**Tracked, radio-controlled slope mower**

**Who needs it and why**
- Contractors who keep road verges, dams and embankments. They run the machines themselves and pay for every repair.
- People on foot slip on these banks. The operator should stand on safe ground and steer by radio.

**What it must do**
- Cut 550 mm wide, with the height set by radio over at least 25 to 50 mm.
- Work and park on slopes up to 30°, along and across.
- Travel at 2 km/h or more, uphill too.
- Work all day away from the mains, with no stop for charging.
- Let standing growth reach the cutter, but keep stones in.

**Limits**
- At most 1,250 mm long and 1,050 mm wide, for vans and gates.
- At most 450 mm high at any cutting height, to pass under guard rails.
- 130 kg, to suit the contractors' light loading ramps.
- 24 V electrics. Travel and height drives are rated at 1,300 W together, which is what the depots' test supplies give.
- The rear edge takes 400 N downward from a person leaning on it.

**Safety and surroundings**
- Cutter tips no faster than 96 m/s.
- Cutter stopped within 5 s of a stop command. A stop button on the machine and a lost radio signal must stop everything.
- Rain, mud, wet grass and dust.

**Upkeep**
- Worn cutting edges changed in 15 minutes with hand tools.
- Tracks tightened on site without taking anything off.
- Wearing parts from ordinary trade suppliers where possible.

**Making and price**
- 600 machines a year, in the middle of the price range.
- The maker is a steel fabricator. Press tools and plastic moulds can't be paid back at this volume, and welded assemblies must fit without machining the whole frame.

# The design

**What a 30° bank asks for**

I first add up the mass, in kg: frame 30.6, sprocket guards 2.8, wheels 9.5, tracks 17, track drives 20, deck 25, engine 13, cutter 3, generator set 5, lift 5, electrical box 15. That makes about 146 kg, already over the 130 kg target, so I size the drives for a little more, 147.

The weight is 147 x 9.81 = 1,442 N. Climbing 30° takes 721 N, plus about 125 N of rolling drag at a coefficient of 0.1: 846 N in all.

**Cutter between the tracks**

A cutter ahead of the tracks would mow what the machine has not yet flattened. But 1,250 mm less a 550 mm circle leaves 700 mm for the tracks, or 518 mm between the end axles. With the cutter between the tracks I get 810 mm, which matters more on a bank. The price is 200 mm of uncut growth beside the cut on each side.

**The engine rides on the deck**

An engine standing on the frame would reach 288 + 232 = 520 mm, over the height limit, and its cutter drive would have to follow the lift. So the vertical-shaft engine stands on the deck between the rails, 110 mm above the ground, and turns the cutter directly. The lift then carries deck, engine, cutter and generator, about 46 kg.

Four 57 mm arms carry the deck as a parallelogram and swing 41°, which lifts it 2 x 57 x sin 20.5° = 40 mm. With the deck down, the load's arm is 53 mm and the actuators' is 58 mm, so they need 451 x 53 / 58 = 412 N. Two bought 1,500 N actuators do this, and even one has the force for it. Their screws lock themselves. A 25 mm cross bar keeps both sides in step, and tie rods turn the rear cranks. The shoulder screws leave the deck 3 mm of side float each way, because the frame is welded and not machined.

**Petrol for energy, 24 V for the tracks**

Batteries alone lose. The lead batteries hold 144 Wh in 3.6 kg, or 40 Wh/kg, so one hour of cutting at 2.3 kW would need 58 kg of them. Instead a belt from the cutter hub drives a 1,200 W generator, and two 12 Ah batteries start the engine and cover peaks.

The engine gives 4.5 kW at its peak and 3.8 kW steadily. A fully loaded generator takes about 1.5 kW of it, which leaves the cutter 3 kW for peaks and 2.3 kW for steady work.

Each track has a 600 W gearmotor, 40:1, giving 61 N m rated and 150 N m peak. The sprocket's pitch radius is 95.5 mm, so the climb takes 846 x 0.0955 / 2 = 40 N m a side. Turning on the spot adds roughly 0.7 x 1,442 x 0.81 / (4 x 0.8) x 0.0955 = 24 N m, at a friction of 0.7, so a turn on the steepest bank goes a little over the rating for a short time. At 75 rpm and 600 mm a turn, the speed is 2.7 km/h.

**A track with little wrap**

The sprocket sits high at the rear, clear of the ground, and the track wraps only 67° of it. With ten teeth, one or two carry the pull, so the track has to stay tight. Peak pull is 150 / 0.0955 = 1,570 N.

The sprocket's centre is 128 mm from the gearmotor's mounting face. I put a bought flange bearing on the side plate, about 50 mm from the sprocket's centre, so that the overhang doesn't fall on the gearbox bearings alone.

Uncovered, a sprocket could draw a hand in. A 3 mm plate inside the track covers its outer side, at least 8 mm from the belt, with slots for mud; three screws hold it on the beam. Toward the frame, the side plate rises beside the track to 325 mm, since ending at the rail it would leave 31 mm open under the belt.

Six 130 mm wheels of cast aluminium, each on two 6204 bearings, run between the track's guide horns. In cast iron each would weigh 0.8 kg more. If one wheel takes the whole side pull of 721 N at its rim, its 7 mm web is bent at the hub with about 721 x 65 / (3.14 x 31) x 6 / 7² = 59 MPa; the alloy yields at about 180 MPa once heat-treated, which the model doesn't specify yet. This bending reverses at every turn, so fatigue at the web's fillet has to be worked out too, and the web thickened if it falls short. Each end wheel sits in a yoke that slides 30 mm in its beam. One M10 bolt clamps it: about 25 kN on two faces at a friction of 0.15 holds 7.5 kN, against 3.1 kN from two runs of track.

The frame is 30 x 60 x 2 mm tube. A 4 mm folded plate on each side forms side wall, beam top and outer flange in one. Gussets outside and knees inside lead the wheels' tipping moment into the rail.

**Knives that give way**

A rigid bar passes every stone's blow to the crankshaft. Two swinging knives fold back instead, and cost little to replace. At 3,000 rpm and 275 mm radius the tips run at 86 m/s.

Each 0.14 kg knife pulls 0.143 x 0.224 x 314² = 3.2 kN. It hangs 5.1 mm below the middle of its 5 mm S355 carrier. Bending and pull at the net section beside the pin hole give about 99 + 16 = 115 MPa. The knives are 450 HB wear steel on C45 bushes, which are still to be specified as hardened. The bush flanges run 3 mm below the knives and may brush the stubble.

**Growth in, stones kept down**

The 3 mm deck is open in front behind a slit rubber flap. Behind the knives a steel wall and an unslit rubber curtain close it down to 16 mm above the ground with the deck down, 56 mm with it up. Four ribs box in the engine's seat. I estimate its lowest natural frequency above 70 Hz, against the engine's 50 Hz; this is to be tested.

**A stop chain that fails safe**

The electrical box hangs behind the frame. The stop button cuts the supply to all relays, so the contactor opens, the track brakes close, and a spring brake stops the flywheel and earths the ignition. A broken lead in this chain stops whatever it feeds.

Motor and lift cables plug into the box's front wall. The deck's plug carries a live supply, so it is keyed differently from the motors'. Its cable has a loop that follows the lift.

**Made by a fabricator, 600 times**

Plates and covers are laser cut and, where needed, folded, with the inside radius equal to the sheet thickness: 4 mm for the side plates, 3 for the deck, 1.5 for covers and box. Tubes are sawn. Wheels and sprockets are sand cast, 3,600 and 1,200 a year, which pays for patterns; they have 2° of draft from a middle parting plane. Hubs, bushes and pins are turned. Rubber is die cut. Engine, tracks, gearmotors, actuators, bearings and controllers are bought.

**Assembly and upkeep**

The frame is welded and coated first, then takes wheels, gearmotors, bearings, sprockets and cranks. The complete deck comes up from below onto four shoulder screws. Tie rods, actuators, tracks, sprocket guards and box follow.

Each knife comes off with one screw and a lock nut. To tighten a track, the mechanic loosens the idler's outer bolt, turns the tension nuts and clamps it again. Six screws open the box.

**Check against the brief**

- Cut 550 mm: met. Height 25 to 50 mm: met, 20 to 60; setting it by radio waits for the control program.
- 30° slope: pull met at 40 of 61 N m. Grip, tipping, parking brakes and the engine's oil supply at that tilt: to be tested. The engine has no stated tilt limit, so one that its maker approves for 30° every way must be specified first.
- 2 km/h: met, 2.7, also uphill, since the torque stays within the rating.
- All day without charging: met by calculation. The climb draws about 930 W, at 0.8 for the gears and 0.85 for the motors, against 1,200 W generated.
- Length: met, 1,101 mm with the front idlers fully out. Width: met, 950 mm.
- Height: met, 403 mm as the cross bar's cheeks pass their top; 390 mm at rest with the deck down.
- Mass 130 kg: missed, about 146. At least 16 kg must come off, plus the weight of the petrol and oil that this sum leaves out, the closer guards, track keepers, limiter and resistor named below. Side plates of 3 mm save 1.9 kg each, 3.7 kg in all; the rest must come from frame, track drives and box, not from the deck, which has to stay stiff against the engine's 50 Hz, and the strength of all lighter parts has to be worked out again.
- 24 V, 1,300 W: met, 2 x 600 + 2 x 50.
- 400 N on the rear edge: the box's rim tube holds by calculation, at about 180 MPa against a yield of 235; the box's thin front wall is to be tested.
- Tip speed: met, 86 m/s.
- Stop in 5 s: estimated at 2 s, to be tested. Stop button: provided. Lost signal: to be tested once the control program is written.
- Growth in, stones kept in: to be tested.
- Rain, mud, wet grass and dust: to be tested. The box is vented, so its units must be sealed and its board varnished; the model doesn't yet ask for this on the board, motor controllers, fuse block, fan and panel fittings.
- Edge change in 15 minutes: to be tested. Track tightening on site: met.
- Trade spares: met for bearings, belt, batteries and screws. Knives and sprockets are our own.
- Making: apart from cheap strip-steel dies for cutting the rubber, no piece of our own needs a press tool or plastic mould, so that is met. For a frame left unmachined there are floats and self-aligning bearings, but the welding tolerances have still to be added up against them.
- Price: not costed; this has to be done before release.

I also see four weak spots, and none can stay. The sprocket guards are open toward the front, where mud leaves, and a hand put in there can still reach the teeth, 108 mm behind the guard's edge, as can one put in under the box, behind the side plate. Behind the sprocket the gap between guard and belt widens to 12 mm at the shaft's height, and to 15 with the idlers fully out, so a finger can reach the teeth there too; all three openings have to be narrowed without trapping the mud. The low wrap punishes a slack track, which could jump the teeth on a bank and leave the brake holding nothing; a keeper outside each track must hold it down on them, and a test has to show that stones and packed mud don't jam it. Nothing limits the batteries' own charging current, so the regulator's 45 A could overheat them: they need a limiter that still lets out the current for starting and for the track drives' peaks. And there is no brake resistor for long descents, where batteries that are full, or behind that limiter, would leave the motors without braking; it must take 721 N x 0.75 m/s = 541 W and sit outside the box, on the drivers' side of the contactor. None of these changes is in the model below yet, nor are the parts still to be made lighter, and all of them hold up its release.

design.py (build123d, millimetres) builds the pieces and their assembly, and ends with product, the parts list, where each made piece names the folder of its shop programs. Its other words: bodies: what moves as one, the first standing still; joins: how the copies of a body hold; joints: a tree, each at 0 in the pose drawn; stops: copies that meet at the end of a range; loops: pins that close a linkage; couples: gears, screws, belts and cables; cables: drawn only; order: each copy with the way it comes from, and how far; show: about six seconds of the product at work; yearly: how many are made in a year; spec: the ratings, loads, sizes and flows of such a product; drives: what moves each axis; tools: tool points with their payload. Part 1 of 4:

FILE: design.py
"""Tracked radio-controlled slope mower, 550 mm cut. +x is the rear, -y the left side; drawn with the deck fully down."""

import math

from build123d import *


UP = (Align.CENTER, Align.CENTER, Align.MIN)
DOWN = (Align.CENTER, Align.CENTER, Align.MAX)
SIDES = (-1, 1)  # left, right
PITCH = {3: 0.5, 4: 0.7, 5: 0.8, 6: 1, 8: 1.25, 10: 1.5, 12: 1.75}  # ISO coarse threads
CLEAR = {3: 3.4, 4: 4.5, 5: 5.5, 6: 6.6, 8: 9, 10: 11}  # clearance holes
CLOSE = {8: 8.4, 10: 10.5}  # close clearance holes
CLINCH = {4: (5.4, 7.9, 2), 6: (8.7, 11, 4)}  # clinch nuts: hole, body, height
LEAD_IN = 0.5

# ---- Frame
TUBE_W, TUBE_H, TUBE_WALL, TUBE_R = 30, 60, 2, 3
FRAME_FRONT, FRAME_REAR, FRAME_HALF = -385, 439, 312
RAIL_Z = 258
RAIL_TOP = RAIL_Z + TUBE_H / 2
RAIL_Y = FRAME_HALF - TUBE_W / 2
RAIL_INNER = FRAME_HALF - TUBE_W
SHAFT_WAY = 38  # notch and hole round the sprocket shaft
VENT_D = 6  # weld vent and paint drain under each tube
FACE_HOLE_D, CROSS_HOLES, RAIL_HOLE = 5, (-210, -50, 50, 210), (-354, 264)  # in the tubes' outer faces

# ---- Tracks and running gear
TRACK_Y, TRACK_W = 400, 150
LINKS, LINK_PITCH = 36, 60
BELT_T, TREAD_H, HORN_H, HORN_Y = 12, 14, 20, 26
STRIP_W, STRIP_H = 24, 3  # the rib over the steel links
POCKET_W, POCKET_DEEP, POCKET_MOUTH, POCKET_FLOOR = 18, 13, 28, 18
SLIT_L, SLIT_W = 16, 3  # a cross in each pocket's floor, through which the teeth press the mud
TREAD = [(74.5, 0), (58, 0), (52, 11), (40, 11), (34, -8), (13, -8)]  # the zigzag of a tread bar: across, along
TREAD_FOOT, TREAD_TOP = 35, 18
WHEEL_D, WHEEL_W, WHEEL_RIM, WHEEL_WEB = 130, 30, 7, 7
WHEEL_HUB_D, WHEEL_HUB_W, WHEEL_LIP_D = 62, 38, 41
BEARING_BORE, BEARING_OD, BEARING_W, BEARING_SPLIT = 20, 47, 14, 28.6  # 6204
BEARING_SEAT = 46.97  # P7: the outer rings turn and are pressed in, tighter than in iron, for aluminium grows more with heat
RING_GROOVE_D, RING_GROOVE_W = 49.5, 1.85  # DIN 472
DRAFT = 2
AXLE_X = 405
AXLE_Z = TREAD_H + BELT_T + WHEEL_D / 2
SPROCKET_X, SPROCKET_Z = 270, 230
TEETH = 10
SPROCKET_R = round(TEETH * LINK_PITCH / math.tau - BELT_T / 2, 1)  # the rim on which the belt lies
SPROCKET_W, SPROCKET_RIM, SPROCKET_WEB = 28, 10, 10
SPROCKET_HUB_D, SPROCKET_HUB_IN, SPROCKET_HUB_OUT = 48, 30, 24  # the hub's ends, from the teeth
SPROCKET_HUB_W = SPROCKET_HUB_IN + SPROCKET_HUB_OUT
TOOTH_H, TOOTH_FOOT, TOOTH_TIP, TOOTH_W, TOOTH_ROOT_R = 12, 24, 14, 14, 2
WINDOWS, WINDOW_IN, WINDOW_OUT, SPOKE_W, WINDOW_R = 4, 32, 72, 18, 9
SHAFT_D, SHOULDER_D = 25, 30  # gearmotor output and crankshaft
KEYS = {25: (8, 7, 50, 4, 3.3), 17: (5, 5, 16, 3, 2.3)}  # DIN 6885 by shaft: wide, high, long, depth in shaft, depth in hub
END_WASHER_D, END_WASHER_T = 32, 6  # bears the end bolt's 25 kN across the hub's bore
UNIT_W, UNIT_BOLTS, UNIT_EAR_D, UNIT_HOLE, UNIT_FOOT, UNIT_HUB = 80, 117, 31, 16, 14, 31  # flange bearing UCFL206 behind each sprocket
INSERT_D, INSERT_Z = 39.7, (2.1, 40.2)  # its inner ring
BEARING_PAD_T = 12

# ---- Side plates and track beams
PLATE_T, PLATE_R = 4, 4
PLATE_FRONT, PLATE_KNEE, PLATE_TOE, PLATE_TOP = -250, 200, -285, 282
CREST_X, CREST_TOP = (100, 240), 325  # beside the sprocket the plate rises and closes the gap between rail and track
BEAM_TOP, BEAM_END, BEAM_GAP = 128, 385, 72
BEAM_OUTER = TRACK_Y + BEAM_GAP / 2 + PLATE_T
BEAM_INNER = TRACK_Y - BEAM_GAP / 2 - PLATE_T
FLANGE_R = BEAM_TOP - PLATE_T - PLATE_R - AXLE_Z
ADJUST = 30
WHEEL_SLOT_W, WHEEL_SLOT_L, SPROCKET_SLOT_X = 38, 150, 215
GUSSET_X, GUSSET_W, GUSSET_H = (-170, 90), 40, 70
KNEE_X, KNEE_W, KNEE_H, KNEE_FOOT = (-235, *GUSSET_X), 27, 93, 8  # inside the plate, they lead the gussets' load into the rail
PLUG_WELD_AT, PLUG_WELD_D = (-215, 274), 6
LUG_X, LUG_T, LUG_W, LUG_H = 300, 6, 28, 32
SPROCKET_GUARD_T, SPROCKET_GUARD_GAP = 3, 8
SPROCKET_GUARD_TRIM = [(60, 88, 8), (240, 88, 8), (240, 110, 5), (430, 110), (430, 330), (60, 330)]  # its foot ends ahead of the tension screw
SPROCKET_GUARD_SCREWS = [(x, 100) for x in (85, 155, 225)]
MUD_SLOTS, MUD_SLOT_R, MUD_SLOT_L, MUD_SLOT_W = 12, 50, 40, 8  # too narrow for a finger to reach the spokes
COLLAR_D, COLLAR_L = 26, 7
EYE_D, EYE_W, EYE_BOLT_L = 20, 12, 140  # DIN 444
EYE_OFF = COLLAR_L + EYE_W / 2
PACK_W = BEAM_GAP - 0.8  # a wheel with its spacers or yoke goes freely into the painted beam, and its bolts draw the flanges in
YOKE_T, YOKE_H, YOKE_NOSE, YOKE_L, YOKE_WEB, YOKE_PLAY = 4, 40, 8, 106, 40, 0.4  # flange and cheek together are thicker than the T-nut's tongue is high
YOKE_TOP = BEAM_TOP - PLATE_T - YOKE_PLAY - AXLE_Z
IDLER_BUSH_L, IDLER_BUSH_IN, IDLER_BOLT_L = PACK_W / 2 - YOKE_T - BEARING_W, BEARING_W - 0.5, 110
T_NUT_L, T_NUT_HEAD, T_NUT_TONGUE, T_NUT_STEP, T_NUT_SLOT = 36, 18, 11.7, 7, 12.2  # DIN 508, long pattern
AXLE_D, AXLE_L, AXLE_TAP, AXLE_DRILL = 19.98, PACK_W - 0.4, 23, 28  # g6
SPACER_D, SPACER_BORE = 26, 20.5
SPACER_L = PACK_W / 2 - BEARING_W

# ---- Gearmotors, from their mounting face outward
MOTOR_PLATE_T, MOTOR_PLATE_R = 10, 14
MOTOR_FACE = RAIL_INNER - MOTOR_PLATE_T
MOTOR_BOLTS = [(-50, -46), (50, -46), (70, 28), (-70, 28)]
SPIGOT_D, EAR_T = 50, 11
MOTOR_OFF, GEAR_R, CAN_R = 62, 56, 54
COVER_L, CASE_L, CAN_L, SHIELD_L, BRAKE_L = 13, 14, 72, 12, 28
CAN_Z = -COVER_L - CASE_L
SHIELD_Z = CAN_Z - CAN_L
GEAR_RATIO, MOTOR_RPM = 40, 3000
SHAFT_SHOULDER = TRACK_Y - SPROCKET_HUB_IN - MOTOR_FACE
OUTPUT_END = SHAFT_SHOULDER + SPROCKET_HUB_W - 1
OUTPUT_KEY = (SHAFT_SHOULDER + OUTPUT_END) / 2
LEAD_D, LEAD_ANGLE, BAND_Y, BAND_W, BAND_T = 5, 110, 212, 4.8, 1.3  # a cable tie holds each actuator's lead on a motor

# ---- Lift
PIVOT_X, PIVOT_SPAN = -305, 370
PIVOTS = (PIVOT_X, PIVOT_X + PIVOT_SPAN)
SWING, ARM = 41, 57
ARM_END = (ARM * math.cos(math.radians(SWING / 2)), -ARM * math.sin(math.radians(SWING / 2)))
LEVER, BAR_AT = (47, 58), (57, 112)  # the rod pin and the cross bar, from the pivot
LEVER_Z = RAIL_Z + LEVER[1]
CRANK_T, CRANK_Y = 6, 267
CRANK_R, CRANK_END_R, BAR_END_R, CHEEK_R = 24, 16, 18, 20
CHEEK_Y = 312
BAR_D, BAR_WALL, BAR_HALF = 25, 2.5, 320
PIVOT_D, PIVOT_PLAY, PIVOT_HEAD_D, PIVOT_HEAD_H = 16, 0.08, 22, 3
PIVOT_GROOVE_D, PIVOT_GROOVE_W = 15.2, 1.1  # DIN 471
SLEEVE_HOLE, SLEEVE_Y, SLEEVE_L, SLEEVE_WAY = 24, 279, 35, 32  # the rear pin's head lies sunk in the side plate, clear of the track
BOSS_D, BOSS_L, END_FLOAT = 30, 24, 0.8  # the float takes up what welding leaves between the rails
BUSH_OD, BUSH_L, BUSH_FLANGE_D, BUSH_FLANGE_T = 18, 12, 24, 1
BOSS_Y = SLEEVE_Y - END_FLOAT - BUSH_FLANGE_T - BOSS_L
PIVOT_GRIP = SLEEVE_L + BOSS_L + 2 * (BUSH_FLANGE_T + END_FLOAT) + 3  # sleeve, boss and washer
PIVOT_L = 71
WELD_FIT = 0.3  # room round a part that is pushed through a hole and welded
SLEEVE_D = SLEEVE_HOLE - WELD_FIT
PILOT_PLAY = 0.3  # room round a spigot in a cut hole
PIN_D, HANGER_PIN_D, PIN_PLAY = 8, 12, 0.1
E_CLIP = (6, 12, 0.7)  # DIN 6799: groove, outside, thickness
TIE_Y = CRANK_Y + CRANK_T / 2
FORK_W, FORK_SLOT, FORK_DEEP, FORK_L = 16, 8, 32, 48  # DIN 71752
TIE_D, TIE_IN, TIE_THREAD = 8, 12, 35
TIE_L = PIVOT_SPAN - 2 * (FORK_L - TIE_IN)
ACTUATOR_X, ACTUATOR_Y, STROKE = -52, 298, 50
ACTUATOR_L = ACTUATOR_X - PIVOT_X - LEVER[0]
ACTUATOR_LUG, ACTUATOR_ROD, ACTUATOR_TUBE, ACTUATOR_CAN, ACTUATOR_OFF = 12, 20, 34, 36, 36
ACTUATOR_STEPS = (-14, -52, -112, -134, -174)  # back and front of the gear case, ends of the can, its cap and the tube
ACTUATOR_SEAM, ACTUATOR_NOSE_L = -32, 22
BRACKET_T, BRACKET_GAP, BRACKET_R, BRACKET_L = 4, 13, 11, 57
HANGER_T, HANGER_FOOT, HANGER_R, HANGER_TAB, HANGER_TAB_PITCH = 6, 120, 18, 20, 70  # the tabs stand in slots of the deck
HANGER_PIN_L, HANGER_PIN_THREAD, HANGER_PIN_HEAD = 12, 16, (18, 8)  # shoulder screw ISO 7379
HANGER_WASHER_D, HANGER_WASHER_T, ARM_HOLE = 28, 4, 10.2  # DIN 6340
HANGER_Y = CRANK_Y - HANGER_WASHER_T - (HANGER_PIN_L + HANGER_T) / 2  # 3 of float each way takes up what welding leaves
HANGER_HOLE = 12.3  # easy on its pin, so that the welded parallelogram can't bind

# ---- Deck and cutter
DECK_T, DECK_R, DECK_Z, DECK_HALF, SKIRT_Z = 3, 3, 110, 289, 16
DECK_FRONT, DECK_BROW, DECK_KNEE, DECK_REAR, LIP_Z = -450, 92, -345, 405, 62
TAIL_ANGLE, TAIL_L, TAIL_SCREWS = 18, 34, 20
TAIL_END = (DECK_REAR + TAIL_L * math.cos(math.radians(TAIL_ANGLE)), DECK_Z - TAIL_L * math.sin(math.radians(TAIL_ANGLE)))
DECK_LINE = [TAIL_END, (DECK_REAR, DECK_Z), (DECK_KNEE, DECK_Z), (DECK_FRONT, DECK_BROW), (DECK_FRONT, LIP_Z)]
SKIRT_FRONT, SKIRT_REAR = -420, 360
DECK_UNDER = DECK_Z - DECK_T
FLAP_T, FLAP_SCREWS, FLAP_PITCH, FLAP_SCREW_Z, FLAP_LOW = 4, 11, 54, 75, 14
FLAP_LEAVES, FLAP_SLIT, FLAP_TAIL, FLAP_SHORT, FLAP_TAIL_W = 7, 4, 66, 26, 165
CLAMP_W, CLAMP_T, CLAMP_L = 24, 3, 2 * DECK_HALF - 4
CUTTER_X, CUT_D, CUT_LOW = -35, 550, 20
BAFFLE_X, BAFFLE_LOW, CURTAIN_T = 350, 40, 5  # a wall across the deck behind the knives; its curtain stops stones and yields to clippings
CURTAIN_SCREW_Z = BAFFLE_LOW + CLAMP_W / 2  # the round heads face the knives
RIB_H, RIB_RELIEF, FRONT_RIB_X, REAR_RIB_X, LONG_RIB_Y = 43, 6, -158, 80, 104  # they box the engine's seat in, so that it rings above 70 Hz
ENGINE_PCD, ENGINE_PILOT, ENGINE_RPM = 203, 60, 3000
ENGINE_BOLTS = [(ENGINE_PCD / 2 * math.cos(math.radians(a)), ENGINE_PCD / 2 * math.sin(math.radians(a))) for a in (60, 180, 300)]
HUB_SEAT, HUB_TOP, HUB_FLANGE_D, HUB_FLANGE_T, HUB_NECK_D = 41, 102, 80, 12, 44
HUB_PILOT_D, HUB_PILOT_L, HUB_PCD, HUB_RECESS_D = 40, 4, 62, END_WASHER_D + 1
BELT_Z, BELT_W, BELT_H, BELT_PITCH_H, BELT_ANGLE = 88, 9.7, 8, 2, 34  # SPZ groove, DIN 2211
PULLEY_W, GROOVE_DEEP, HUB_PITCH_D, PULLEY_PITCH_D, PULLEY_HUB_D = 16, 11, 80, 63, 34
GENERATOR_SPAN, GENERATOR_SHAFT, GENERATOR_ADJUST = 288, 17, 30
GENERATOR_X = CUTTER_X + GENERATOR_SPAN
GENERATOR_D, GENERATOR_H, GENERATOR_FOOT = 112, 150, 14
GENERATOR_BOLTS, GENERATOR_HOLE = [(-70, 0), (56, -42), (56, 42)], 12  # all clear of the belt
CARRIAGE_HEAD, CARRIAGE_NECK, CARRIAGE_SLOT = (20, 4.5), 5, 8.5  # DIN 603 M8: its nut is worked from above
REGULATOR_AT, REGULATOR, REGULATOR_EAR_T, REGULATOR_PITCH = (175, 190), (120, 80, 36), 3, 140  # in the open, on the deck that the cutter fans
REGULATOR_SCREWS = [(REGULATOR_AT[0] + s * REGULATOR_PITCH / 2, REGULATOR_AT[1]) for s in SIDES]
CARRIER_T, CARRIER_W, CARRIER_END_W = 5, 88, 50  # flat, for each knife pulls with 3.2 kN
KNIFE_AT, KNIFE_T, KNIFE_W, KNIFE_HEEL, KNIFE_EDGE, KNIFE_BEVEL, KNIFE_LAND = 190, 4, 50, 25, 55, 30, 0.4
KNIFE_TIP = math.sqrt((CUT_D / 2) ** 2 - (KNIFE_W / 2) ** 2) - KNIFE_AT
KNIFE_BUSH_D, KNIFE_BUSH_FLANGE, KNIFE_BUSH_T, KNIFE_PLAY, KNIFE_SINK = 26, 36, 3, 0.6, 22.4
CARRIER_LOW = CUT_LOW + KNIFE_T + KNIFE_PLAY
HUB_Z = CARRIER_LOW + CARRIER_T
THIN, THIN_R = 1.5, 1.5  # covers and box
GUARD_X, GUARD_HALF, GUARD_FLANGE, GUARD_Z, GUARD_HOLE = (-95, 335), 58, 20, 64, HUB_FLANGE_D + 4
FLINGER_Z = (GUARD_Z - 3, GUARD_Z + 4)  # a collar of the hub fills the guard's hole and throws clippings off
GUARD_SCREWS = [(x, s * (GUARD_HALF + GUARD_FLANGE / 2 + 1)) for x in (-70, 110, 310) for s in SIDES]
HOOD_X, HOOD_HALF, HOOD_TOP, HOOD_FOOT, HOOD_LAP = (172, 398), 105, 310, 25, 26
HOOD_SCREW_PITCH, HOOD_SCREW_Y = 174, 15
HOOD_SCREWS = [((sum(HOOD_X) + a * HOOD_SCREW_PITCH) / 2, s * (HOOD_HALF - THIN + HOOD_SCREW_Y)) for a in SIDES for s in SIDES]

# ---- Engine, from its foot on the crankshaft's axis
BLOCK_R, BLOCK_H, BARREL_Z, SHROUD_TOP = 100, 125, 70, 193
SHROUD = [(-250, -70), (-178, -82), (-125, -143), (85, -143), (148, -68), (185, -60), (185, 70), (120, 143), (-150, 143), (-250, 70)]
COWL = [(SHROUD_TOP, -170, 150, 138, 48, 78), (212, -150, 135, 120, 32, 60), (232, -100, 102, 64, 14, 14)]  # height, front, rear, half width, front and rear corner
COWL_WALL = 3
CELL = [(9, 0), (3.5, 4.5), (-3.5, 4.5), (-9, 0), (-3.5, -4.5), (3.5, -4.5)]
CELL_PITCH, CELL_ROW, CELL_FIRST, CELL_ROWS, CELL_COUNT = 22, 9.5, (-88, 73), 5, 8
COWL_SLOTS = [(-45, -46, -35, 38, 3, 30, 0), (72, -30, 55, 36, 3, 0, 24), (-62, 52, -35, 20, 6, 25, 0), (-84, -30, 55, 18, 4, 0, 20)]  # x, y, slant, length, count, steps
TANK = [(22, -228), (160, -228), (203, -190), (203, -138), (168, -62), (95, -147), (22, -147)]
TANK_RECESS = (125, -204)  # under the seam, room for the hanger's screw
TANK_Z, TANK_SEAM, CAP_AT, CAP_D, CAP_Z = (100, 195), 148, (143, -142), 90, (203, 229)
CLEANER_AT, CLEANER_D, CLEANER_Z = (-205, -145), 104, (120, 212, 230)
SILENCER_AT, SILENCER = (-215, 140, 42), (130, 110, 80)
STARTER_AT, STARTER_D = (70, 118), 60
FLYWHEEL_R, ENGINE_BRAKE_AT, ENGINE_BRAKE_D, ENGINE_BRAKE_L = 85, (122, 20), 34, 46
HANDLE_AT, FILLER_AT, FILLER_TOP = (118, 102, 214), (-30, 165), 160

# ---- Electrical box
BOX_X, BOX_DEEP, BOX_HALF, BOX_Z, BOX_H = 445, 130, 290, 291, 198
RIM_TUBE, RIM_VENT_D, RIM_VENT_AT = 15, 3, 15
BOX_RIM, BOX_REAR = THIN + RIM_TUBE, BOX_X + BOX_DEEP
LONG_RIM, SHORT_RIM = 2 * (BOX_HALF - THIN), BOX_H - 2 * BOX_RIM
SEAT_L, SEAT_W, SEAT_LIP = 520, 25, 7
BOX_WALL = BOX_X + THIN
BOX_FLOOR = BOX_Z - BOX_H / 2 + THIN
PANEL_X = BOX_REAR - RIM_TUBE + THIN
PANEL_GAP, PANEL_PITCH = 0.75, (222, 144)
PANEL_SCREWS = [(a * PANEL_PITCH[0], BOX_Z + b * PANEL_PITCH[1] / 2) for a in (-1, 0, 1) for b in SIDES]
VENT_AT, VENT_COUNT, VENT_PITCH, VENT_SLOT = (-112, 286), (8, 6), (13, 16), (10, 4.5, 40)  # slot: long, wide, slant
STOP_AT, ROCKER_AT, METER_AT, CHARGE_AT = (80, 330), (84, 265), (192, 327), (190, 265)
STOP_HOLE, ROCKER_CUT, METER_CUT, CHARGE_HOLE = 22.3, (22, 28.5), (45.5, 26.5), 20.2
BOX_BRACKET_Y, BOX_BRACKET_W, BOX_BOLT_Z = 260, 40, (212, 304)
BOX_BRACKET_T = BOX_X - FRAME_REAR
BOX_BOLTS = [(s * BOX_BRACKET_Y, z) for s in SIDES for z in BOX_BOLT_Z]
SOCKET_SIZES = {12: (18, 2, 9, 12, 42, 17, 4), 25: (32, 3, 12, 16, 50, 30, 5)}  # by thread: flange across and thick, barrel, tail, plug's reach, nut across flats and high
SOCKET_PITCH, SOCKET_PLAY, SOCKET_WALL = 1, 0.2, 2
ONE_KEY, DECK_KEYS = (0,), (0, 120)  # angles; the deck's plug and a motor's don't enter each other's socket
SOCKETS = {"left motor": (25, -243, 364), "right motor": (25, 203, 364), "deck": (25, 243, 364), "left lift": (12, -274, 376), "right lift": (12, 274, 376)}  # thread, y, z
DRAINS, DRAIN_D = [(460, s * 276) for s in SIDES], 5
FAN_AT, FAN_S, FAN_T, FAN_P, FAN_BORE, FAN_HUB, FAN_SLOTS = (506, 322), 80, 25, 71.5, 76.4, 35, 16
FAN_SCREWS = [(FAN_AT[0] + a * FAN_P / 2, FAN_AT[1] + b * FAN_P / 2) for a in SIDES for b in SIDES]
RECEIVER_AT, RECEIVER = (510, 298), (84, 116, 24)
RECEIVER_SCREWS = [(477, 346), (544, 326), (540, 253)]
AERIAL_AT, AERIAL_D, AERIAL_L, AERIAL_RISE = (520, 349), 6, 36, 18
BATTERY, BATTERY_X, BATTERY_Y = (98, 151, 95), 504, -87
PAD_T, PAD_FITTED = 6, 4  # the strap squeezes the foam by a third
BATTERY_Z = BOX_FLOOR + PAD_FITTED
BATTERY_POSTS, BATTERY_POST_H = [(-35, 62), (35, 62)], 6  # minus, plus
STRAP_W, STRAP_T, STRAP_FOOT, STRAP_TAB, STRAP_PLAY = 30, 2, 24, 18, 0.5
STRAP_SCREWS = [(BATTERY_X, BATTERY_Y + s * (BATTERY[1] + STRAP_PLAY + STRAP_T + STRAP_FOOT / 2 + 2)) for s in SIDES]
DRIVER, DRIVERS_AT, DRIVER_SCREWS = (120, 48, 30), [(-130, 362), (0, 362)], [(a * 50, b * 16) for a in SIDES for b in SIDES]
DRIVER_PORTS, DRIVER_ROW, DRIVER_PORT_H = {"motor": -42, "command": -14, "minus": 20, "plus": 45}, -12, 8
BOARD, BOARD_AT, BOARD_T, BOARD_INSET, STANDOFF_D, STANDOFF_L = (150, 92), (148, 296), 1.6, 5, 4.2, 10
BOARD_HOLES = [(a * (BOARD[0] / 2 - BOARD_INSET), b * (BOARD[1] / 2 - BOARD_INSET)) for a in SIDES for b in SIDES]
PLUGS = {"supply": (-55, -37), "stop": (-42, -37), "contactor": (-28, -37), "engine": (-12, -37), "left driver": (-52, 37), "right driver": (-34, 37),
         "left lift": (-10, 37), "right lift": (6, 37), "meter": (24, 37), "fan": (38, 37), "receiver": (54, 37)}  # on the board
CONTACTOR_AT, CONTACTOR_D, CONTACTOR_H, FUSE_AT, FUSE_H, UNIT_SCREWS, POST_H = (512, 165), 54, 56, (505, 240), 24, 64, 10
CONTACTOR_POST, FUSE_POST, FUSE_ROWS = 12, 15, {"main": -17, "deck": 0, "branch": 17}  # terminals from the middle: along x, and the fuse block's rows along y


# ---- Sketches that several pieces use
def polar(r, angle, about=(0, 0)):
    return (about[0] + r * math.cos(angle), about[1] + r * math.sin(angle))


def tangents(circles):
    """For circles (x, y, r) in anticlockwise order: the outward angle of the straight run from each to the next."""
    runs = zip(circles, circles[1:] + circles[:1])
    return [math.atan2(b[1] - a[1], b[0] - a[0]) - math.acos((a[2] - b[2]) / math.dist(a[:2], b[:2])) for a, b in runs]


def wrap(circles):
    """The outline of a band drawn round these circles."""
    angles = tangents(circles)
    with BuildSketch() as band:
        with BuildLine():
            for k, (here, there) in enumerate(zip(circles, circles[1:] + circles[:1])):
                start, end = angles[k - 1], angles[k]
                ThreePointArc(*(polar(here[2], a, here) for a in (start, start + (end - start) % math.tau / 2, end)))
                Line(polar(here[2], end, here), polar(there[2], end, there))
        make_face()
    return band.sketch


def rounded(corners):
    """A polygon, anticlockwise; a corner (x, y, r) is rounded."""
    with BuildSketch() as shape:
        Polygon(*(c[:2] for c in corners), align=None)
        for c in corners:
            if len(c) > 2:
                fillet(shape.vertices().sort_by_distance((*c[:2], 0))[0], c[2])
    return shape.sketch


def folded(line, t, r):
    """The section of a sheet of thickness t that lies to the left of the line, bent with inside radius r."""
    ways = [math.atan2(b[1] - a[1], b[0] - a[0]) for a, b in zip(line, line[1:])]
    near, far = [line[0]], [polar(t, ways[0] + math.pi / 2, line[0])]
    for point, before, after in zip(line[1:], ways, ways[1:]):
        turn = math.remainder(after - before, math.tau)
        near.append((*point, r + t * (turn > 0)))
        far.append((*polar(t / math.cos(turn / 2), before + turn / 2 + math.pi / 2, point), r + t * (turn < 0)))
    return rounded([*near, line[-1], polar(t, ways[-1] + math.pi / 2, line[-1]), *far[::-1]])


def ring_section(bore, outside, z0, z1, edge=LEAD_IN):
    """Half the section of a chamfered ring about Z."""
    with BuildSketch(Plane.XZ) as section:
        with Locations(((bore + outside) / 4, (z0 + z1) / 2)):
            Rectangle((outside - bore) / 2, z1 - z0)
        chamfer(section.vertices(), edge)
    return section.sketch


def keyway(shaft):
    """A hub's bore with its keyway toward +x."""
    wide, *_, deep = KEYS[shaft]
    with BuildSketch() as bore:
        Circle(shaft / 2)
        Rectangle(shaft / 2 + deep, wide, align=(Align.MIN, Align.CENTER))
    return bore.sketch


def key_seat(shaft, z):
    """A shaft's key seat, on its floor toward +x, with its middle at z."""
    wide, _, long, deep, _ = KEYS[shaft]
    with BuildSketch(Plane.YZ.offset(shaft / 2 - deep)) as seat:
        with Locations((0, z)):
            SlotOverall(long, wide, rotation=90)
    return seat.sketch


# ---- Frame
def mitred_tube(length):
    """Frame tube along X, mitred at both ends; its long face is toward -y."""
    with BuildPart() as tube:
        with BuildSketch(Plane.YZ):
            RectangleRounded(TUBE_W, TUBE_H, TUBE_R)
            RectangleRounded(TUBE_W - 2 * TUBE_WALL, TUBE_H - 2 * TUBE_WALL, TUBE_R - TUBE_WALL, mode=Mode.SUBTRACT)
        extrude(amount=length / 2, both=True)
        with BuildSketch():
            middle = (length - TUBE_W) / 2
            Polygon((-middle - TUBE_W, -TUBE_W), (middle + TUBE_W, -TUBE_W), (middle - TUBE_W, TUBE_W), (TUBE_W - middle, TUBE_W), align=None)
        extrude(amount=TUBE_H, both=True, mode=Mode.INTERSECT)
        with Locations((0, 0, -TUBE_H / 2)):
            Cylinder(VENT_D / 2, 3 * TUBE_WALL, mode=Mode.SUBTRACT)
    return tube.part


RAIL_X = (FRAME_FRONT + FRAME_REAR) / 2


def make_cross_tube():
    with BuildPart() as tube:
        add(mitred_tube(2 * FRAME_HALF))
        with Locations(*[Pos(x, -TUBE_W / 2, 0) * Rot(90, 0, 0) for x in CROSS_HOLES]):
            Hole(FACE_HOLE_D / 2, 2 * TUBE_WALL)
    return tube.part


def make_left_rail():
    with BuildPart() as rail:
        add(mitred_tube(FRAME_REAR - FRAME_FRONT))
        with BuildSketch(Plane.XZ):
            with Locations(*[(x - RAIL_X, 0) for x in PIVOTS]):
                Circle(SLEEVE_HOLE / 2)
            with Locations((SPROCKET_X - RAIL_X, SPROCKET_Z - RAIL_Z)):
                Circle(SHAFT_WAY / 2)
                Rectangle(SHAFT_WAY, TUBE_H, align=(Align.CENTER, Align.MAX))
        extrude(amount=TUBE_W, both=True, mode=Mode.SUBTRACT)
        with Locations(Pos(RAIL_HOLE[0] - RAIL_X, -TUBE_W / 2, RAIL_HOLE[1] - RAIL_Z) * Rot(90, 0, 0)):
            Hole(FACE_HOLE_D / 2, 2 * TUBE_WALL)
    return rail.part


def make_right_rail():
    with BuildPart() as rail:
        add(mirror(make_left_rail(), Plane.XZ, mode=Mode.PRIVATE))
    return rail.part


def flange_outline(slot):
    """A beam flange about the middle axle: round ends, a hole and two slots."""
    with BuildSketch() as flange:
        SlotCenterToCenter(2 * AXLE_X + ADJUST, 2 * FLANGE_R)
        Circle(CLEAR[10] / 2, mode=Mode.SUBTRACT)
        with Locations((-AXLE_X, 0), (AXLE_X, 0)):
            add(slot, mode=Mode.SUBTRACT)
    return flange.sketch


def make_left_track_plate():
    """Side plate, beam top and outer flange in one; drawn in the machine's frame."""
    wall_foot = BEAM_TOP + PLATE_R
    root = FRAME_HALF + PLATE_T + PLATE_R + 2
    with BuildSketch() as slot:
        SlotCenterToCenter(ADJUST, CLEAR[10])
    with BuildPart() as plate:
        with BuildSketch(Plane.YZ):
            add(folded([(-BEAM_OUTER + PLATE_T, AXLE_Z + FLANGE_R - 1), (-BEAM_OUTER + PLATE_T, BEAM_TOP - PLATE_T), (-FRAME_HALF, BEAM_TOP - PLATE_T), (-FRAME_HALF, wall_foot + 1)], PLATE_T, PLATE_R))
        extrude(amount=BEAM_END, both=True)
        with BuildSketch():
            add(rounded([(-BEAM_END - 1, 0), (-BEAM_END - 1, 6 - BEAM_INNER), (PLATE_TOE - 30, 6 - BEAM_INNER, 10), (PLATE_TOE, -root - 4, 4), (PLATE_TOE, 0)][::-1]))
            with Locations((-AXLE_X, -TRACK_Y), (0, -TRACK_Y)):
                SlotOverall(WHEEL_SLOT_L, WHEEL_SLOT_W)
            with Locations((AXLE_X, -TRACK_Y)):
                SlotOverall(2 * (AXLE_X - SPROCKET_SLOT_X), WHEEL_SLOT_W)
        extrude(amount=PLATE_TOP, mode=Mode.SUBTRACT)
        with BuildSketch(Plane.XZ.offset(FRAME_HALF)):
            add(rounded([(PLATE_TOE, wall_foot), (BEAM_END, wall_foot), (BEAM_END, CREST_TOP, 10), (CREST_X[1], CREST_TOP), (CREST_X[0], PLATE_TOP), (PLATE_FRONT, PLATE_TOP, 5), (PLATE_FRONT, PLATE_KNEE, 30), (PLATE_TOE, wall_foot + 16, 10)]))
            with Locations((SPROCKET_X, SPROCKET_Z)):
                Circle(SHAFT_WAY / 2, mode=Mode.SUBTRACT)
            with Locations((PIVOTS[1], RAIL_Z)):
                Circle(SLEEVE_WAY / 2, mode=Mode.SUBTRACT)
            with Locations(PLUG_WELD_AT):
                Circle(PLUG_WELD_D / 2, mode=Mode.SUBTRACT)
        extrude(amount=PLATE_T)
        with BuildSketch(Plane.XZ.offset(BEAM_OUTER - PLATE_T)):
            with Locations((0, AXLE_Z)):
                add(flange_outline(slot.sketch))
            with Locations(*SPROCKET_GUARD_SCREWS):
                Circle(CLINCH[6][0] / 2, mode=Mode.SUBTRACT)
        extrude(amount=PLATE_T)
    return plate.part


def make_right_track_plate():
    with BuildPart() as plate:
        add(mirror(make_left_track_plate(), Plane.XZ, mode=Mode.PRIVATE))
    return plate.part


def make_inner_flange():
    with BuildSketch() as slot:  # it keeps an idler's T-nut from turning
        RectangleRounded(ADJUST + T_NUT_L + 2, T_NUT_SLOT, 1)
    with BuildPart() as flange:
        with BuildSketch():
            add(flange_outline(slot.sketch))
            with Locations((0, FLANGE_R)):
                Rectangle(2 * BEAM_END, PLATE_R, align=(Align.CENTER, Align.MIN))
        extrude(amount=PLATE_T)
    return flange.part


def make_gusset():
    relief = 2 * PLATE_R
    with BuildPart() as gusset:
        extrude(rounded([(relief, 0), (GUSSET_W, 0), (GUSSET_W, 6), (6, GUSSET_H), (0, GUSSET_H), (0, relief)]), PLATE_T)
    return gusset.part


def make_knee():
    """Hangs under the rail; its foot leaves room for the raised deck."""
    with BuildPart() as knee:
        extrude(rounded([(0, -KNEE_H), (KNEE_FOOT, -KNEE_H), (KNEE_W, -RIB_RELIEF), (KNEE_W, 0), (RIB_RELIEF, 0), (0, -RIB_RELIEF)]), PLATE_T)
    return knee.part


def oval_flange():
    return wrap([(UNIT_BOLTS / 2, 0, UNIT_EAR_D / 2), (0, 0, UNIT_W / 2), (-UNIT_BOLTS / 2, 0, UNIT_EAR_D / 2), (0, 0, UNIT_W / 2)])


def make_bearing_pad():
    with BuildPart() as pad:
        extrude(oval_flange(), BEARING_PAD_T)
        Hole(SHAFT_WAY / 2)
        with GridLocations(UNIT_BOLTS, 0, 2, 1):
            Hole(12 / 2)  # M12
    return pad.part


def make_tension_lug():
    with BuildPart() as lug:
        extrude(rounded([(0, -LUG_H / 2), (LUG_W, -LUG_H / 2, 8), (LUG_W, LUG_H / 2, 8), (0, LUG_H / 2)]), LUG_T)
        with Locations((EYE_OFF, 0, LUG_T)):
            Hole(CLEAR[10] / 2)
    return lug.part


def make_sprocket_guard():
    """Lies inside the track, clear of it even with the idlers slid in; drawn in the machine's side view."""
    idler, roll = AXLE_X - ADJUST / 2, WHEEL_D / 2 - SPROCKET_GUARD_GAP
    with BuildPart() as guard:
        with BuildSketch():
            add(wrap([(SPROCKET_X, SPROCKET_Z, SPROCKET_R - SPROCKET_GUARD_GAP), (-idler, AXLE_Z, roll), (idler, AXLE_Z, roll)]))
            add(rounded(SPROCKET_GUARD_TRIM), mode=Mode.INTERSECT)
            with Locations((SPROCKET_X, SPROCKET_Z)):
                Circle(SHAFT_WAY / 2, mode=Mode.SUBTRACT)
                with PolarLocations(MUD_SLOT_R, MUD_SLOTS):
                    SlotOverall(MUD_SLOT_L, MUD_SLOT_W, mode=Mode.SUBTRACT)
            with Locations(*SPROCKET_GUARD_SCREWS):
                Circle(CLEAR[6] / 2, mode=Mode.SUBTRACT)
        extrude(amount=SPROCKET_GUARD_T)
    return guard.part


def make_motor_plate():
    with BuildPart() as plate:
        with BuildSketch():
            add(wrap([(x, y, MOTOR_PLATE_R) for x, y in MOTOR_BOLTS]))
            Circle((SPIGOT_D + PILOT_PLAY) / 2, mode=Mode.SUBTRACT)
        extrude(amount=MOTOR_PLATE_T)
        with Locations(*MOTOR_BOLTS):
            Hole(8 / 2)  # M8
    return plate.part


def make_box_bracket():
    with BuildPart() as bracket:
        with BuildSketch():
            RectangleRounded(BOX_BRACKET_W, BOX_BOLT_Z[1] - BOX_BOLT_Z[0] + 24, 6)
            with Locations(*[(0, z - RAIL_Z) for z in BOX_BOLT_Z]):
                Circle(CLEAR[6] / 2, mode=Mode.SUBTRACT)
        extrude(amount=BOX_BRACKET_T)
    return bracket.part


def make_actuator_bracket():
    foot = RAIL_TOP - LEVER_Z + 2
    with BuildPart() as bracket:
        extrude(wrap([(2 - BRACKET_R, foot, 2), (BRACKET_L, foot, 2), (0, 0, BRACKET_R)]), BRACKET_T)
        Hole(PIN_D / 2)
    return bracket.part


def make_pivot_sleeve():
    with BuildPart() as sleeve:
        revolve(ring_section(PIVOT_D, SLEEVE_D, 0, SLEEVE_L), Axis.Z)
    return sleeve.part


# ---- Running gear
def cast_disc(hub_r, hub_low, hub_high, web_half, rim_r, rim_half, tread_r):
    """Half the section of a cast wheel without its bore, drafted from the middle plane."""
    slope = math.tan(math.radians(DRAFT))
    web = [(tread_r - slope * rim_half, rim_half, 2), (rim_r + slope * (rim_half - web_half), rim_half, 2), (rim_r, web_half, 4), (hub_r, web_half, 4)]
    low, high = ([*web, (hub_r - slope * (end - web_half), end), (0, end)] for end in (hub_low, hub_high))
    return Plane.XZ * rounded([*[(c[0], -c[1], *c[2:]) for c in low[::-1]], (tread_r, 0), *high])


def wheel_casting(stock=0):
    with BuildPart() as casting:
        revolve(cast_disc(WHEEL_HUB_D / 2, WHEEL_HUB_W / 2 + stock, WHEEL_HUB_W / 2 + stock, WHEEL_WEB / 2, WHEEL_D / 2 - WHEEL_RIM, WHEEL_W / 2, WHEEL_D / 2), Axis.Z)
    return casting.part


def make_wheel():
    top, seat = WHEEL_HUB_W / 2, BEARING_SEAT / 2
    with BuildPart() as wheel:
        add(wheel_casting())
        with BuildSketch(Plane.XZ):
            Polygon((0, -top), (WHEEL_LIP_D / 2, -top), (WHEEL_LIP_D / 2, -BEARING_W), (seat, -BEARING_W), (seat, top - LEAD_IN), (seat + LEAD_IN, top), (0, top), align=None)
            with Locations((0, BEARING_W)):
                Rectangle(RING_GROOVE_D / 2, RING_GROOVE_W, align=(Align.MIN, Align.MIN))
        revolve(axis=Axis.Z, mode=Mode.SUBTRACT)
    return wheel.part


def sprocket_window(grow):
    with BuildSketch() as window:
        Circle(WINDOW_OUT + grow)
        Circle(WINDOW_IN - grow, mode=Mode.SUBTRACT)
        with Locations((SPOKE_W / 2 - grow, SPOKE_W / 2 - grow)):
            Rectangle(2 * WINDOW_OUT, 2 * WINDOW_OUT, align=(Align.MIN, Align.MIN), mode=Mode.INTERSECT)
        fillet(window.vertices(), WINDOW_R + grow)
    return window.sketch


def sprocket_casting(stock=0):
    slope = math.tan(math.radians(DRAFT))
    root, tip, reach = SPROCKET_R - 3, SPROCKET_R + TOOTH_H, SPROCKET_WEB / 2 + 1
    with BuildPart() as tooth:
        for z in (-TOOTH_W / 2, 0, TOOTH_W / 2):
            less = slope * abs(z)
            with BuildSketch(Plane.XY.offset(z)):
                Polygon((root, less - TOOTH_FOOT / 2), (tip - less, less - TOOTH_TIP / 2), (tip - less, TOOTH_TIP / 2 - less), (root, TOOTH_FOOT / 2 - less), align=None)
        loft(ruled=True)
    with BuildPart() as window:
        loft([Plane.XY.offset(z) * sprocket_window(slope * abs(z)) for z in (-reach, 0, reach)], ruled=True)
    with BuildPart() as casting:
        revolve(cast_disc(SPROCKET_HUB_D / 2, SPROCKET_HUB_IN + stock, SPROCKET_HUB_OUT + stock, SPROCKET_WEB / 2, SPROCKET_R - SPROCKET_RIM, SPROCKET_W / 2, SPROCKET_R), Axis.Z)
        with PolarLocations(0, TEETH):
            add(tooth.part)
        fillet(casting.edges(Select.NEW), TOOTH_ROOT_R)
        with PolarLocations(0, WINDOWS):
            add(window.part, mode=Mode.SUBTRACT)
    return casting.part


def make_sprocket():
    with BuildPart() as sprocket:
        add(sprocket_casting())
        Hole(SHAFT_D / 2)
        chamfer(sprocket.edges().filter_by(GeomType.CIRCLE).filter_by(lambda e: abs(e.radius - SHAFT_D / 2) < 0.01), LEAD_IN)
        extrude(keyway(SHAFT_D), SPROCKET_HUB_W, both=True, mode=Mode.SUBTRACT)
    return sprocket.part


def make_axle():
    with BuildPart() as axle:
        Cylinder(AXLE_D / 2, AXLE_L)
        chamfer(axle.edges().filter_by(GeomType.CIRCLE), 2 * LEAD_IN)
        with Locations(Pos(0, 0, AXLE_L / 2), Pos(0, 0, -AXLE_L / 2) * Rot(180, 0, 0)):
            Hole(10 / 2, AXLE_TAP)  # M10
            Hole((10 - PITCH[10]) / 2, AXLE_DRILL)
    return axle.part


def make_wheel_spacer():
    with BuildPart() as spacer:
        revolve(ring_section(SPACER_BORE, SPACER_D, 0, SPACER_L), Axis.Z)
    return spacer.part


def make_axle_collar():
    with BuildPart() as collar:
        revolve(ring_section(CLOSE[10], COLLAR_D, 0, COLLAR_L), Axis.Z)
    return collar.part


def make_idler_yoke():
    """Slides in the beam and keeps an idler square, so that the outer screw alone tensions the track. About the axle, with Z outboard."""
    side = PACK_W / 2
    with BuildPart() as yoke:
        extrude(Plane.YZ.offset(-YOKE_L) * folded([(0, -side), (YOKE_TOP, -side), (YOKE_TOP, side), (0, side)], YOKE_T, YOKE_T), YOKE_WEB)
        with BuildSketch(Plane.XY.offset(-side), Plane.XY.offset(side - YOKE_T)):
            with Locations((YOKE_NOSE, 0)):
                Circle(YOKE_H / 2)
                Rectangle(YOKE_L + YOKE_NOSE, YOKE_H, align=(Align.MAX, Align.CENTER))
            Circle(CLOSE[10] / 2, mode=Mode.SUBTRACT)
        extrude(amount=YOKE_T)
        Box(T_NUT_L + 2 * YOKE_PLAY, T_NUT_SLOT, side, align=DOWN, mode=Mode.SUBTRACT)  # takes the T-nut's tongue
    return yoke.part


def make_mirrored_yoke():
    """For the left front and right rear idlers, so that there too the web lies under the beam's top, away from the track."""
    with BuildPart() as yoke:
        add(mirror(make_idler_yoke(), Plane.XZ, mode=Mode.PRIVATE))
    return yoke.part


def make_idler_bush():
    """Its shoulder lies at z = 0, on a bearing's inner ring."""
    with BuildPart() as bush:
        Cylinder(SPACER_D / 2, IDLER_BUSH_L, align=UP)
        Cylinder(AXLE_D / 2, IDLER_BUSH_IN, align=DOWN)
        Hole(CLOSE[10] / 2)
        ends = bush.edges().filter_by(GeomType.CIRCLE).group_by(Axis.Z)
        chamfer(ends[0] + ends[-1], LEAD_IN)
    return bush.part


def make_end_washer():
    with BuildPart() as washer:
        revolve(ring_section(CLOSE[10], END_WASHER_D, 0, END_WASHER_T), Axis.Z)
    return washer.part


def make_bearing_housing():
    """With the insert's outer ring. Its wide holes let it centre on the shaft before it is bolted tight."""
    with BuildPart() as housing:
        extrude(oval_flange(), UNIT_FOOT)
        fillet(housing.edges().group_by(Axis.Z)[-1], 1.5)
        with Locations((0, 0, UNIT_FOOT)):
            Cone(UNIT_W / 2 - 2, UNIT_W / 2 - 3, UNIT_HUB - UNIT_FOOT, align=UP)
        with Locations(Pos(0, 0, UNIT_HUB - 7) * Rot(-90, 0, 0)):
            Cylinder(3, UNIT_W / 2 + 8, align=UP)  # grease nipple
        with Locations((0, 0, 0), (0, 0, UNIT_HUB + 1)):
            Cylinder(UNIT_HUB, 10, mode=Mode.SUBTRACT)
        Hole(INSERT_D / 2 + 0.05)
        with GridLocations(UNIT_BOLTS, 0, 2, 1):
            Hole(UNIT_HOLE / 2)
    return housing.part


def make_bearing_insert():
    with BuildPart() as insert:
        revolve(ring_section(SHOULDER_D, INSERT_D, *INSERT_Z), Axis.Z)
        with Locations(*[Pos(0, 0, INSERT_Z[1] - 5) * Rot(0, 0, a) * Pos(INSERT_D / 2, 0, 0) * Rot(0, 90, 0) for a in (-60, 60)]):
            Hole(3, 1)  # grub screws
    return insert.part


TRACK_WHEELS = [(SPROCKET_X, SPROCKET_Z, SPROCKET_R), (-AXLE_X, AXLE_Z, WHEEL_D / 2), (AXLE_X, AXLE_Z, WHEEL_D / 2)]
TRACK_RUNS = tangents(TRACK_WHEELS)
TOOTH_ANGLE = math.degrees(TRACK_RUNS[-1] + (TRACK_RUNS[0] - TRACK_RUNS[-1]) % math.tau / 2)  # a tooth stands in the middle of the wrap


def on_track(link):
    """The place on the belt's inner face so many links after the sprocket's top tooth: X outward, Y along, Z across."""
    legs = []
    for k, (here, there) in enumerate(zip(TRACK_WHEELS, TRACK_WHEELS[1:] + TRACK_WHEELS[:1])):
        start, end = TRACK_RUNS[k - 1], TRACK_RUNS[k]
        legs.append(((end - start) % math.tau * (here[2] + BELT_T / 2), here, start, True))
        legs.append((math.dist(polar(here[2], end, here), polar(there[2], end, there)), here, end, False))
    whole = sum(leg[0] for leg in legs)
    run = (legs[0][0] / 2 + link * whole / LINKS) % whole
    for length, wheel, angle, curved in legs:
        if run <= length:
            angle += curved * run / (wheel[2] + BELT_T / 2)
            return Location((*polar(0 if curved else run, angle + math.pi / 2, polar(wheel[2], angle, wheel)), 0), math.degrees(angle))
        run -= length

def make_track():
    """Rubber track 150 x 60 x 36, in the machine's side view."""
    def band(grow):
        return wrap([(x, z, r + grow) for x, z, r in TRACK_WHEELS])

    with BuildPart() as bar:
        for height, wide, short in ((BELT_T / 2, TREAD_FOOT, 0), (BELT_T + TREAD_H, TREAD_TOP, 4)):
            line = [(min(max(across, TREAD[-1][0] + short), TREAD[0][0] - short), along) for across, along in TREAD]
            with BuildSketch(Plane.YZ.offset(height)):
                Polygon(*[(u - wide / 2, v) for v, u in line], *[(u + wide / 2, v) for v, u in line[::-1]], align=None)
        loft(ruled=True)
    with BuildPart() as horn:
        for height, size in ((4, (28, 16)), (-HORN_H, (10, 8))):
            with BuildSketch(Plane.YZ.offset(height)):
                with Locations((0, HORN_Y)):
                    Rectangle(*size)
        loft(ruled=True)
    with BuildPart() as pad:
        for height, size in ((BELT_T, (28, STRIP_W - 4)), (BELT_T + STRIP_H + 3, (20, STRIP_W - 10))):
            with BuildSketch(Plane.YZ.offset(height)):
                Rectangle(*size)
        loft(ruled=True)
    with BuildPart() as pocket:
        with BuildSketch():
            flare = POCKET_MOUTH - POCKET_FLOOR / 2
            Polygon((-POCKET_DEEP, -flare), (POCKET_DEEP, -POCKET_FLOOR / 2), (POCKET_DEEP, POCKET_FLOOR / 2), (-POCKET_DEEP, flare), align=None)
        extrude(amount=POCKET_W / 2, both=True)
        with BuildSketch(Plane.YZ):
            for slant in (45, 135):
                Rectangle(SLIT_L, SLIT_W, rotation=slant)
        extrude(amount=BELT_T + 2 * STRIP_H)
    link = [pad.part, bar.part, horn.part, mirror(bar.part, Plane.XY), mirror(horn.part, Plane.XY)]
    with BuildPart() as track:
        extrude(band(BELT_T), TRACK_W / 2, both=True)
        extrude(band(BELT_T + STRIP_H), STRIP_W / 2, both=True)
        extrude(band(0), TRACK_W, both=True, mode=Mode.SUBTRACT)
        add([on_track(k) * pocket.part for k in range(LINKS)], mode=Mode.SUBTRACT)
        add([on_track(k + 0.5) * part for k in range(LINKS) for part in link])
        split(bisect_by=Plane.ZX)  # the bars flatten on the floor
    return track.part


# ---- Gearmotor: +Z outboard from the mounting face, the motor above the output
GEAR_CASE = [(0, 0, GEAR_R), (0, MOTOR_OFF, CAN_R + 1)]
GEAR_ROOM = [(0, 0, GEAR_R - 4), (0, MOTOR_OFF, 14)]
ROTOR_SHAFT = 15


def make_gear_cover():
    with BuildPart() as cover:
        extrude(wrap(GEAR_CASE), -COVER_L)
        with BuildSketch():
            for x, y in MOTOR_BOLTS:
                add(wrap([(0, 0, 24), (x, y, 11)]))
            with Locations(*MOTOR_BOLTS):
                Circle(CLEAR[8] / 2, mode=Mode.SUBTRACT)
        extrude(amount=-EAR_T)
        Cylinder(SPIGOT_D / 2, MOTOR_PLATE_T - 1, align=UP)
        chamfer(cover.edges().group_by(Axis.Z)[-1], 2 * LEAD_IN)
        extrude(Plane.XY.offset(-COVER_L) * wrap(GEAR_ROOM), 7, mode=Mode.SUBTRACT)
        Hole(SHOULDER_D / 2 + 0.03)
    return cover.part


def make_gear_case():
    with BuildPart() as case:
        extrude(Plane.XY.offset(CAN_Z) * wrap(GEAR_CASE), CASE_L)
        chamfer(case.edges().group_by(Axis.Z)[0], 1)
        extrude(Plane.XY.offset(-COVER_L) * wrap(GEAR_ROOM), -7, mode=Mode.SUBTRACT)
        with Locations((0, 0, -COVER_L)):
            Hole(10.03, CASE_L - 2)
        with Locations((0, MOTOR_OFF, 0)):
            Hole(ROTOR_SHAFT / 2 + 0.03)
    return case.part


def make_gear_output():
    end, journal = OUTPUT_END, SHOULDER_D / 2 - 0.01
    with BuildPart() as output:
        with BuildSketch(Plane.XZ):
            Polygon((0, -24.8), (10, -24.8), (10, -19.8), (50, -19.8), (50, -6.2), (journal, -6.2), (journal, SHAFT_SHOULDER), (SHAFT_D / 2 - 0.01, SHAFT_SHOULDER), (SHAFT_D / 2 - 0.01, end - 1), (SHAFT_D / 2 - 1, end), (0, end), align=None)
        revolve(axis=Axis.Z)
        extrude(key_seat(SHAFT_D, OUTPUT_KEY), 10, mode=Mode.SUBTRACT)
        with Locations((0, 0, end)):
            Hole(10 / 2, 26)  # M10
    return output.part


def make_motor_can():
    with BuildPart() as can:
        revolve(ring_section(2 * CAN_R - 8, 2 * CAN_R, SHIELD_Z, CAN_Z), Axis.Z)
        revolve(ring_section(ROTOR_SHAFT + 0.06, 2 * CAN_R - 6, CAN_Z - 20, CAN_Z - 1), Axis.Z)  # planetary stage
    return can.part


def make_motor_stator():
    with BuildPart() as stator:
        with BuildSketch(Plane.XY.offset(SHIELD_Z + 4)):
            Circle(CAN_R - 4)
            Circle(30.5, mode=Mode.SUBTRACT)
            with PolarLocations(39, 12):
                SlotOverall(13, 8, mode=Mode.SUBTRACT)
        extrude(amount=44)
    return stator.part


def make_motor_rotor():
    with BuildPart() as rotor:
        with BuildSketch(Plane.XZ):
            shaft, tail = ROTOR_SHAFT / 2, SHIELD_Z - SHIELD_L
            Polygon((0, tail - 8), (34, tail - 8), (34, tail - 2), (shaft, tail - 2), (shaft, SHIELD_Z + 0.3), (30, SHIELD_Z + 4), (30, SHIELD_Z + 48), (shaft, SHIELD_Z + 48), (shaft, -19.8), (11, -19.8), (11, -6.2), (0, -6.2), align=None)
        revolve(axis=Axis.Z)  # brake disc, magnets and pinion
    return rotor.part


def make_motor_shield():
    with BuildPart() as shield:
        revolve(ring_section(ROTOR_SHAFT + 0.06, 2 * CAN_R + 2, SHIELD_Z - SHIELD_L, SHIELD_Z, 1), Axis.Z)
    return shield.part


def make_motor_brake():
    face = SHIELD_Z - SHIELD_L
    with BuildPart() as brake:
        revolve(Plane.XZ * rounded([(0, face - BRAKE_L - 3), (20, face - BRAKE_L - 3, 2), (23, face - BRAKE_L), (CAN_R - 2, face - BRAKE_L, 8), (CAN_R - 2, face), (36, face), (36, face - 8.2), (0, face - 8.2)]), Axis.Z)
        with Locations((0, 0, face - BRAKE_L)):
            with PolarLocations(32, 6):
                Box(22, 2.5, 3)  # ribs
            with PolarLocations(37, 3, 30):
                Cylinder(3.5, 4)  # screw heads
    return brake.part


def make_cable_tie():
    """Round a motor's can and the lead that lies on it toward +x."""
    lead = CAN_R + LEAD_D / 2
    with BuildPart() as tie:
        with BuildSketch():
            add(wrap([(0, 0, CAN_R + BAND_T), (lead, 0, LEAD_D / 2 + 0.2 + BAND_T)]))
            with Locations((-CAN_R, 0)):
                Rectangle(6, 8, align=(Align.MAX, Align.CENTER))
            add(wrap([(0, 0, CAN_R), (lead, 0, LEAD_D / 2 + 0.2)]), mode=Mode.SUBTRACT)
        extrude(amount=BAND_W / 2, both=True)
    return tie.part


# ---- Lift
def crank_outline(upper):
    with BuildSketch() as crank:
        add(wrap([(0, 0, CRANK_R), *upper]))
        add(wrap([(0, 0, CRANK_R), (*ARM_END, CRANK_END_R)]))
        fillet(crank.vertices().sort_by_distance((CRANK_R + 10, 10, 0))[0], 10)
        Circle((BOSS_D + WELD_FIT) / 2, mode=Mode.SUBTRACT)
        with Locations(LEVER):
            Circle(PIN_D / 2, mode=Mode.SUBTRACT)
        with Locations(ARM_END):
            Circle(ARM_HOLE / 2, mode=Mode.SUBTRACT)
    return crank.sketch


def make_front_crank():
    with BuildPart() as crank:
        extrude(crank_outline([(*LEVER, CRANK_END_R), (*BAR_AT, BAR_END_R + 1)]), CRANK_T)
        with Locations(BAR_AT):
            Hole((BAR_D + WELD_FIT) / 2)
    return crank.part


def make_rear_crank():
    with BuildPart() as crank:
        extrude(crank_outline([(*LEVER, CRANK_END_R - 2)]), CRANK_T)
    return crank.part


def make_outer_cheek():
    with BuildPart() as cheek:
        extrude(wrap([(*LEVER, CHEEK_R), (*BAR_AT, BAR_END_R + 1)]), CRANK_T)
        with Locations(LEVER):
            Hole(PIN_D / 2)
        with Locations(BAR_AT):
            Hole((BAR_D + WELD_FIT) / 2)
    return cheek.part


def make_cross_bar():
    with BuildPart() as bar:
        with BuildSketch():
            Circle(BAR_D / 2)
            Circle(BAR_D / 2 - BAR_WALL, mode=Mode.SUBTRACT)
        extrude(amount=BAR_HALF, both=True)
    return bar.part


def make_bar_plug():
    with BuildPart() as plug:
        bore = BAR_D / 2 - BAR_WALL
        with BuildSketch(Plane.XZ):
            add(rounded([(0, 1), (bore - 3, 1), (bore - 3, -12), (bore - 2, -12), (bore - 2, 0), (BAR_D / 2, 0), (BAR_D / 2, 2.4, 2), (0, 2.4)]))
            with Locations((bore - 1, -7)):
                with GridLocations(0, 3.5, 1, 3):
                    Rectangle(2.6, 0.8)  # lips that the tube's bore bends back
        revolve(axis=Axis.Z)
    return plug.part


def make_crank_boss():
    with BuildPart() as boss:
        revolve(ring_section(BUSH_OD, BOSS_D, 0, BOSS_L), Axis.Z)
    return boss.part


def make_pivot_pin():
    with BuildPart() as pin:
        Cylinder(PIVOT_HEAD_D / 2, PIVOT_HEAD_H, align=UP)
        Cylinder((PIVOT_D - PIVOT_PLAY) / 2, PIVOT_L, align=DOWN)
        ends = pin.edges().filter_by(GeomType.CIRCLE).group_by(Axis.Z)
        chamfer(ends[0] + ends[-1], 2 * LEAD_IN)
        with BuildSketch(Plane.XZ):
            with Locations((PIVOT_GROOVE_D / 2, -PIVOT_GRIP)):
                Rectangle(2, PIVOT_GROOVE_W, align=(Align.MIN, Align.MAX))
        revolve(axis=Axis.Z, mode=Mode.SUBTRACT)
    return pin.part


def make_tie_rod():
    with BuildPart() as rod:
        Cylinder(TIE_D / 2, TIE_L)  # M8 at both ends
        chamfer(rod.edges().filter_by(GeomType.CIRCLE), LEAD_IN)
    return rod.part


def make_fork():
    """The pin lies along Y, the shank points to +Z."""
    with BuildPart() as fork:
        with BuildSketch(Plane.XZ):
            add(rounded([(-FORK_W / 2, -10, 6), (FORK_W / 2, -10, 6), (FORK_W / 2, FORK_DEEP + 5), (-FORK_W / 2, FORK_DEEP + 5)]))
            Circle(PIN_D / 2, mode=Mode.SUBTRACT)
        extrude(amount=FORK_W / 2, both=True)
        with Locations((0, 0, FORK_L)):
            Cylinder(7, FORK_L - FORK_DEEP, align=DOWN)
            Hole(TIE_D / 2, FORK_L - FORK_DEEP)
        Box(FORK_W, FORK_SLOT, 2 * FORK_DEEP, mode=Mode.SUBTRACT)
    return fork.part


def make_hanger():
    foot = DECK_Z - RAIL_Z - ARM_END[1]
    with BuildPart() as hanger:
        with BuildSketch():
            add(wrap([(2 - HANGER_FOOT / 2, foot + 2, 2), (HANGER_FOOT / 2 - 2, foot + 2, 2), (0, 0, HANGER_R)]))
            with Locations(*[(s * HANGER_TAB_PITCH / 2, foot) for s in SIDES]):
                Rectangle(HANGER_TAB, 2 * DECK_T)
        extrude(amount=HANGER_T)
        Hole(HANGER_HOLE / 2)
    return hanger.part


# ---- Actuator: the rear pin along Y at the origin, the rod toward -x
def make_actuator_housing():
    back, front, *_, nose = ACTUATOR_STEPS
    gear_case = rounded([(-20, -19, 10), (20, -19, 10), (20, ACTUATOR_OFF + 19, 18), (-20, ACTUATOR_OFF + 19, 18)])
    with BuildPart() as housing:
        extrude(Plane.YZ.offset(front) * gear_case, back - front)
        fillet(housing.edges().group_by(Axis.X)[-1], 3)
        with BuildSketch(Plane.YZ.offset(ACTUATOR_SEAM)):  # the cover's seam
            add(gear_case)
            offset(amount=-0.6, mode=Mode.SUBTRACT)
        extrude(amount=0.8, mode=Mode.SUBTRACT)
        with BuildSketch(Plane.YZ.offset(back)):  # its sunk screws
            with Locations((0, ACTUATOR_OFF - 4), (-12, 14), (12, 14)):
                Circle(2.5)
        extrude(amount=-1.5, mode=Mode.SUBTRACT)
        with BuildSketch(Plane.YZ.offset(front)):
            RectangleRounded(ACTUATOR_TUBE, ACTUATOR_TUBE, 9)
        extrude(amount=nose - front)
        with BuildSketch(Plane.YZ.offset(nose)):  # the nose cap
            RectangleRounded(ACTUATOR_TUBE + 2, ACTUATOR_TUBE + 2, 10)
        extrude(amount=ACTUATOR_NOSE_L)
        chamfer(housing.edges().group_by(Axis.X)[0], 2)
        with BuildSketch(Plane.YZ.offset(nose)):
            Circle(ACTUATOR_ROD / 2 + 0.05)
        extrude(amount=front - nose, mode=Mode.SUBTRACT)
        with BuildSketch(Plane.XZ):
            add(rounded([(back, -9), (9, -9, 8), (9, 9, 8), (back, 9)]))
            Circle(PIN_D / 2, mode=Mode.SUBTRACT)
        extrude(amount=ACTUATOR_LUG / 2, both=True)
    return housing.part
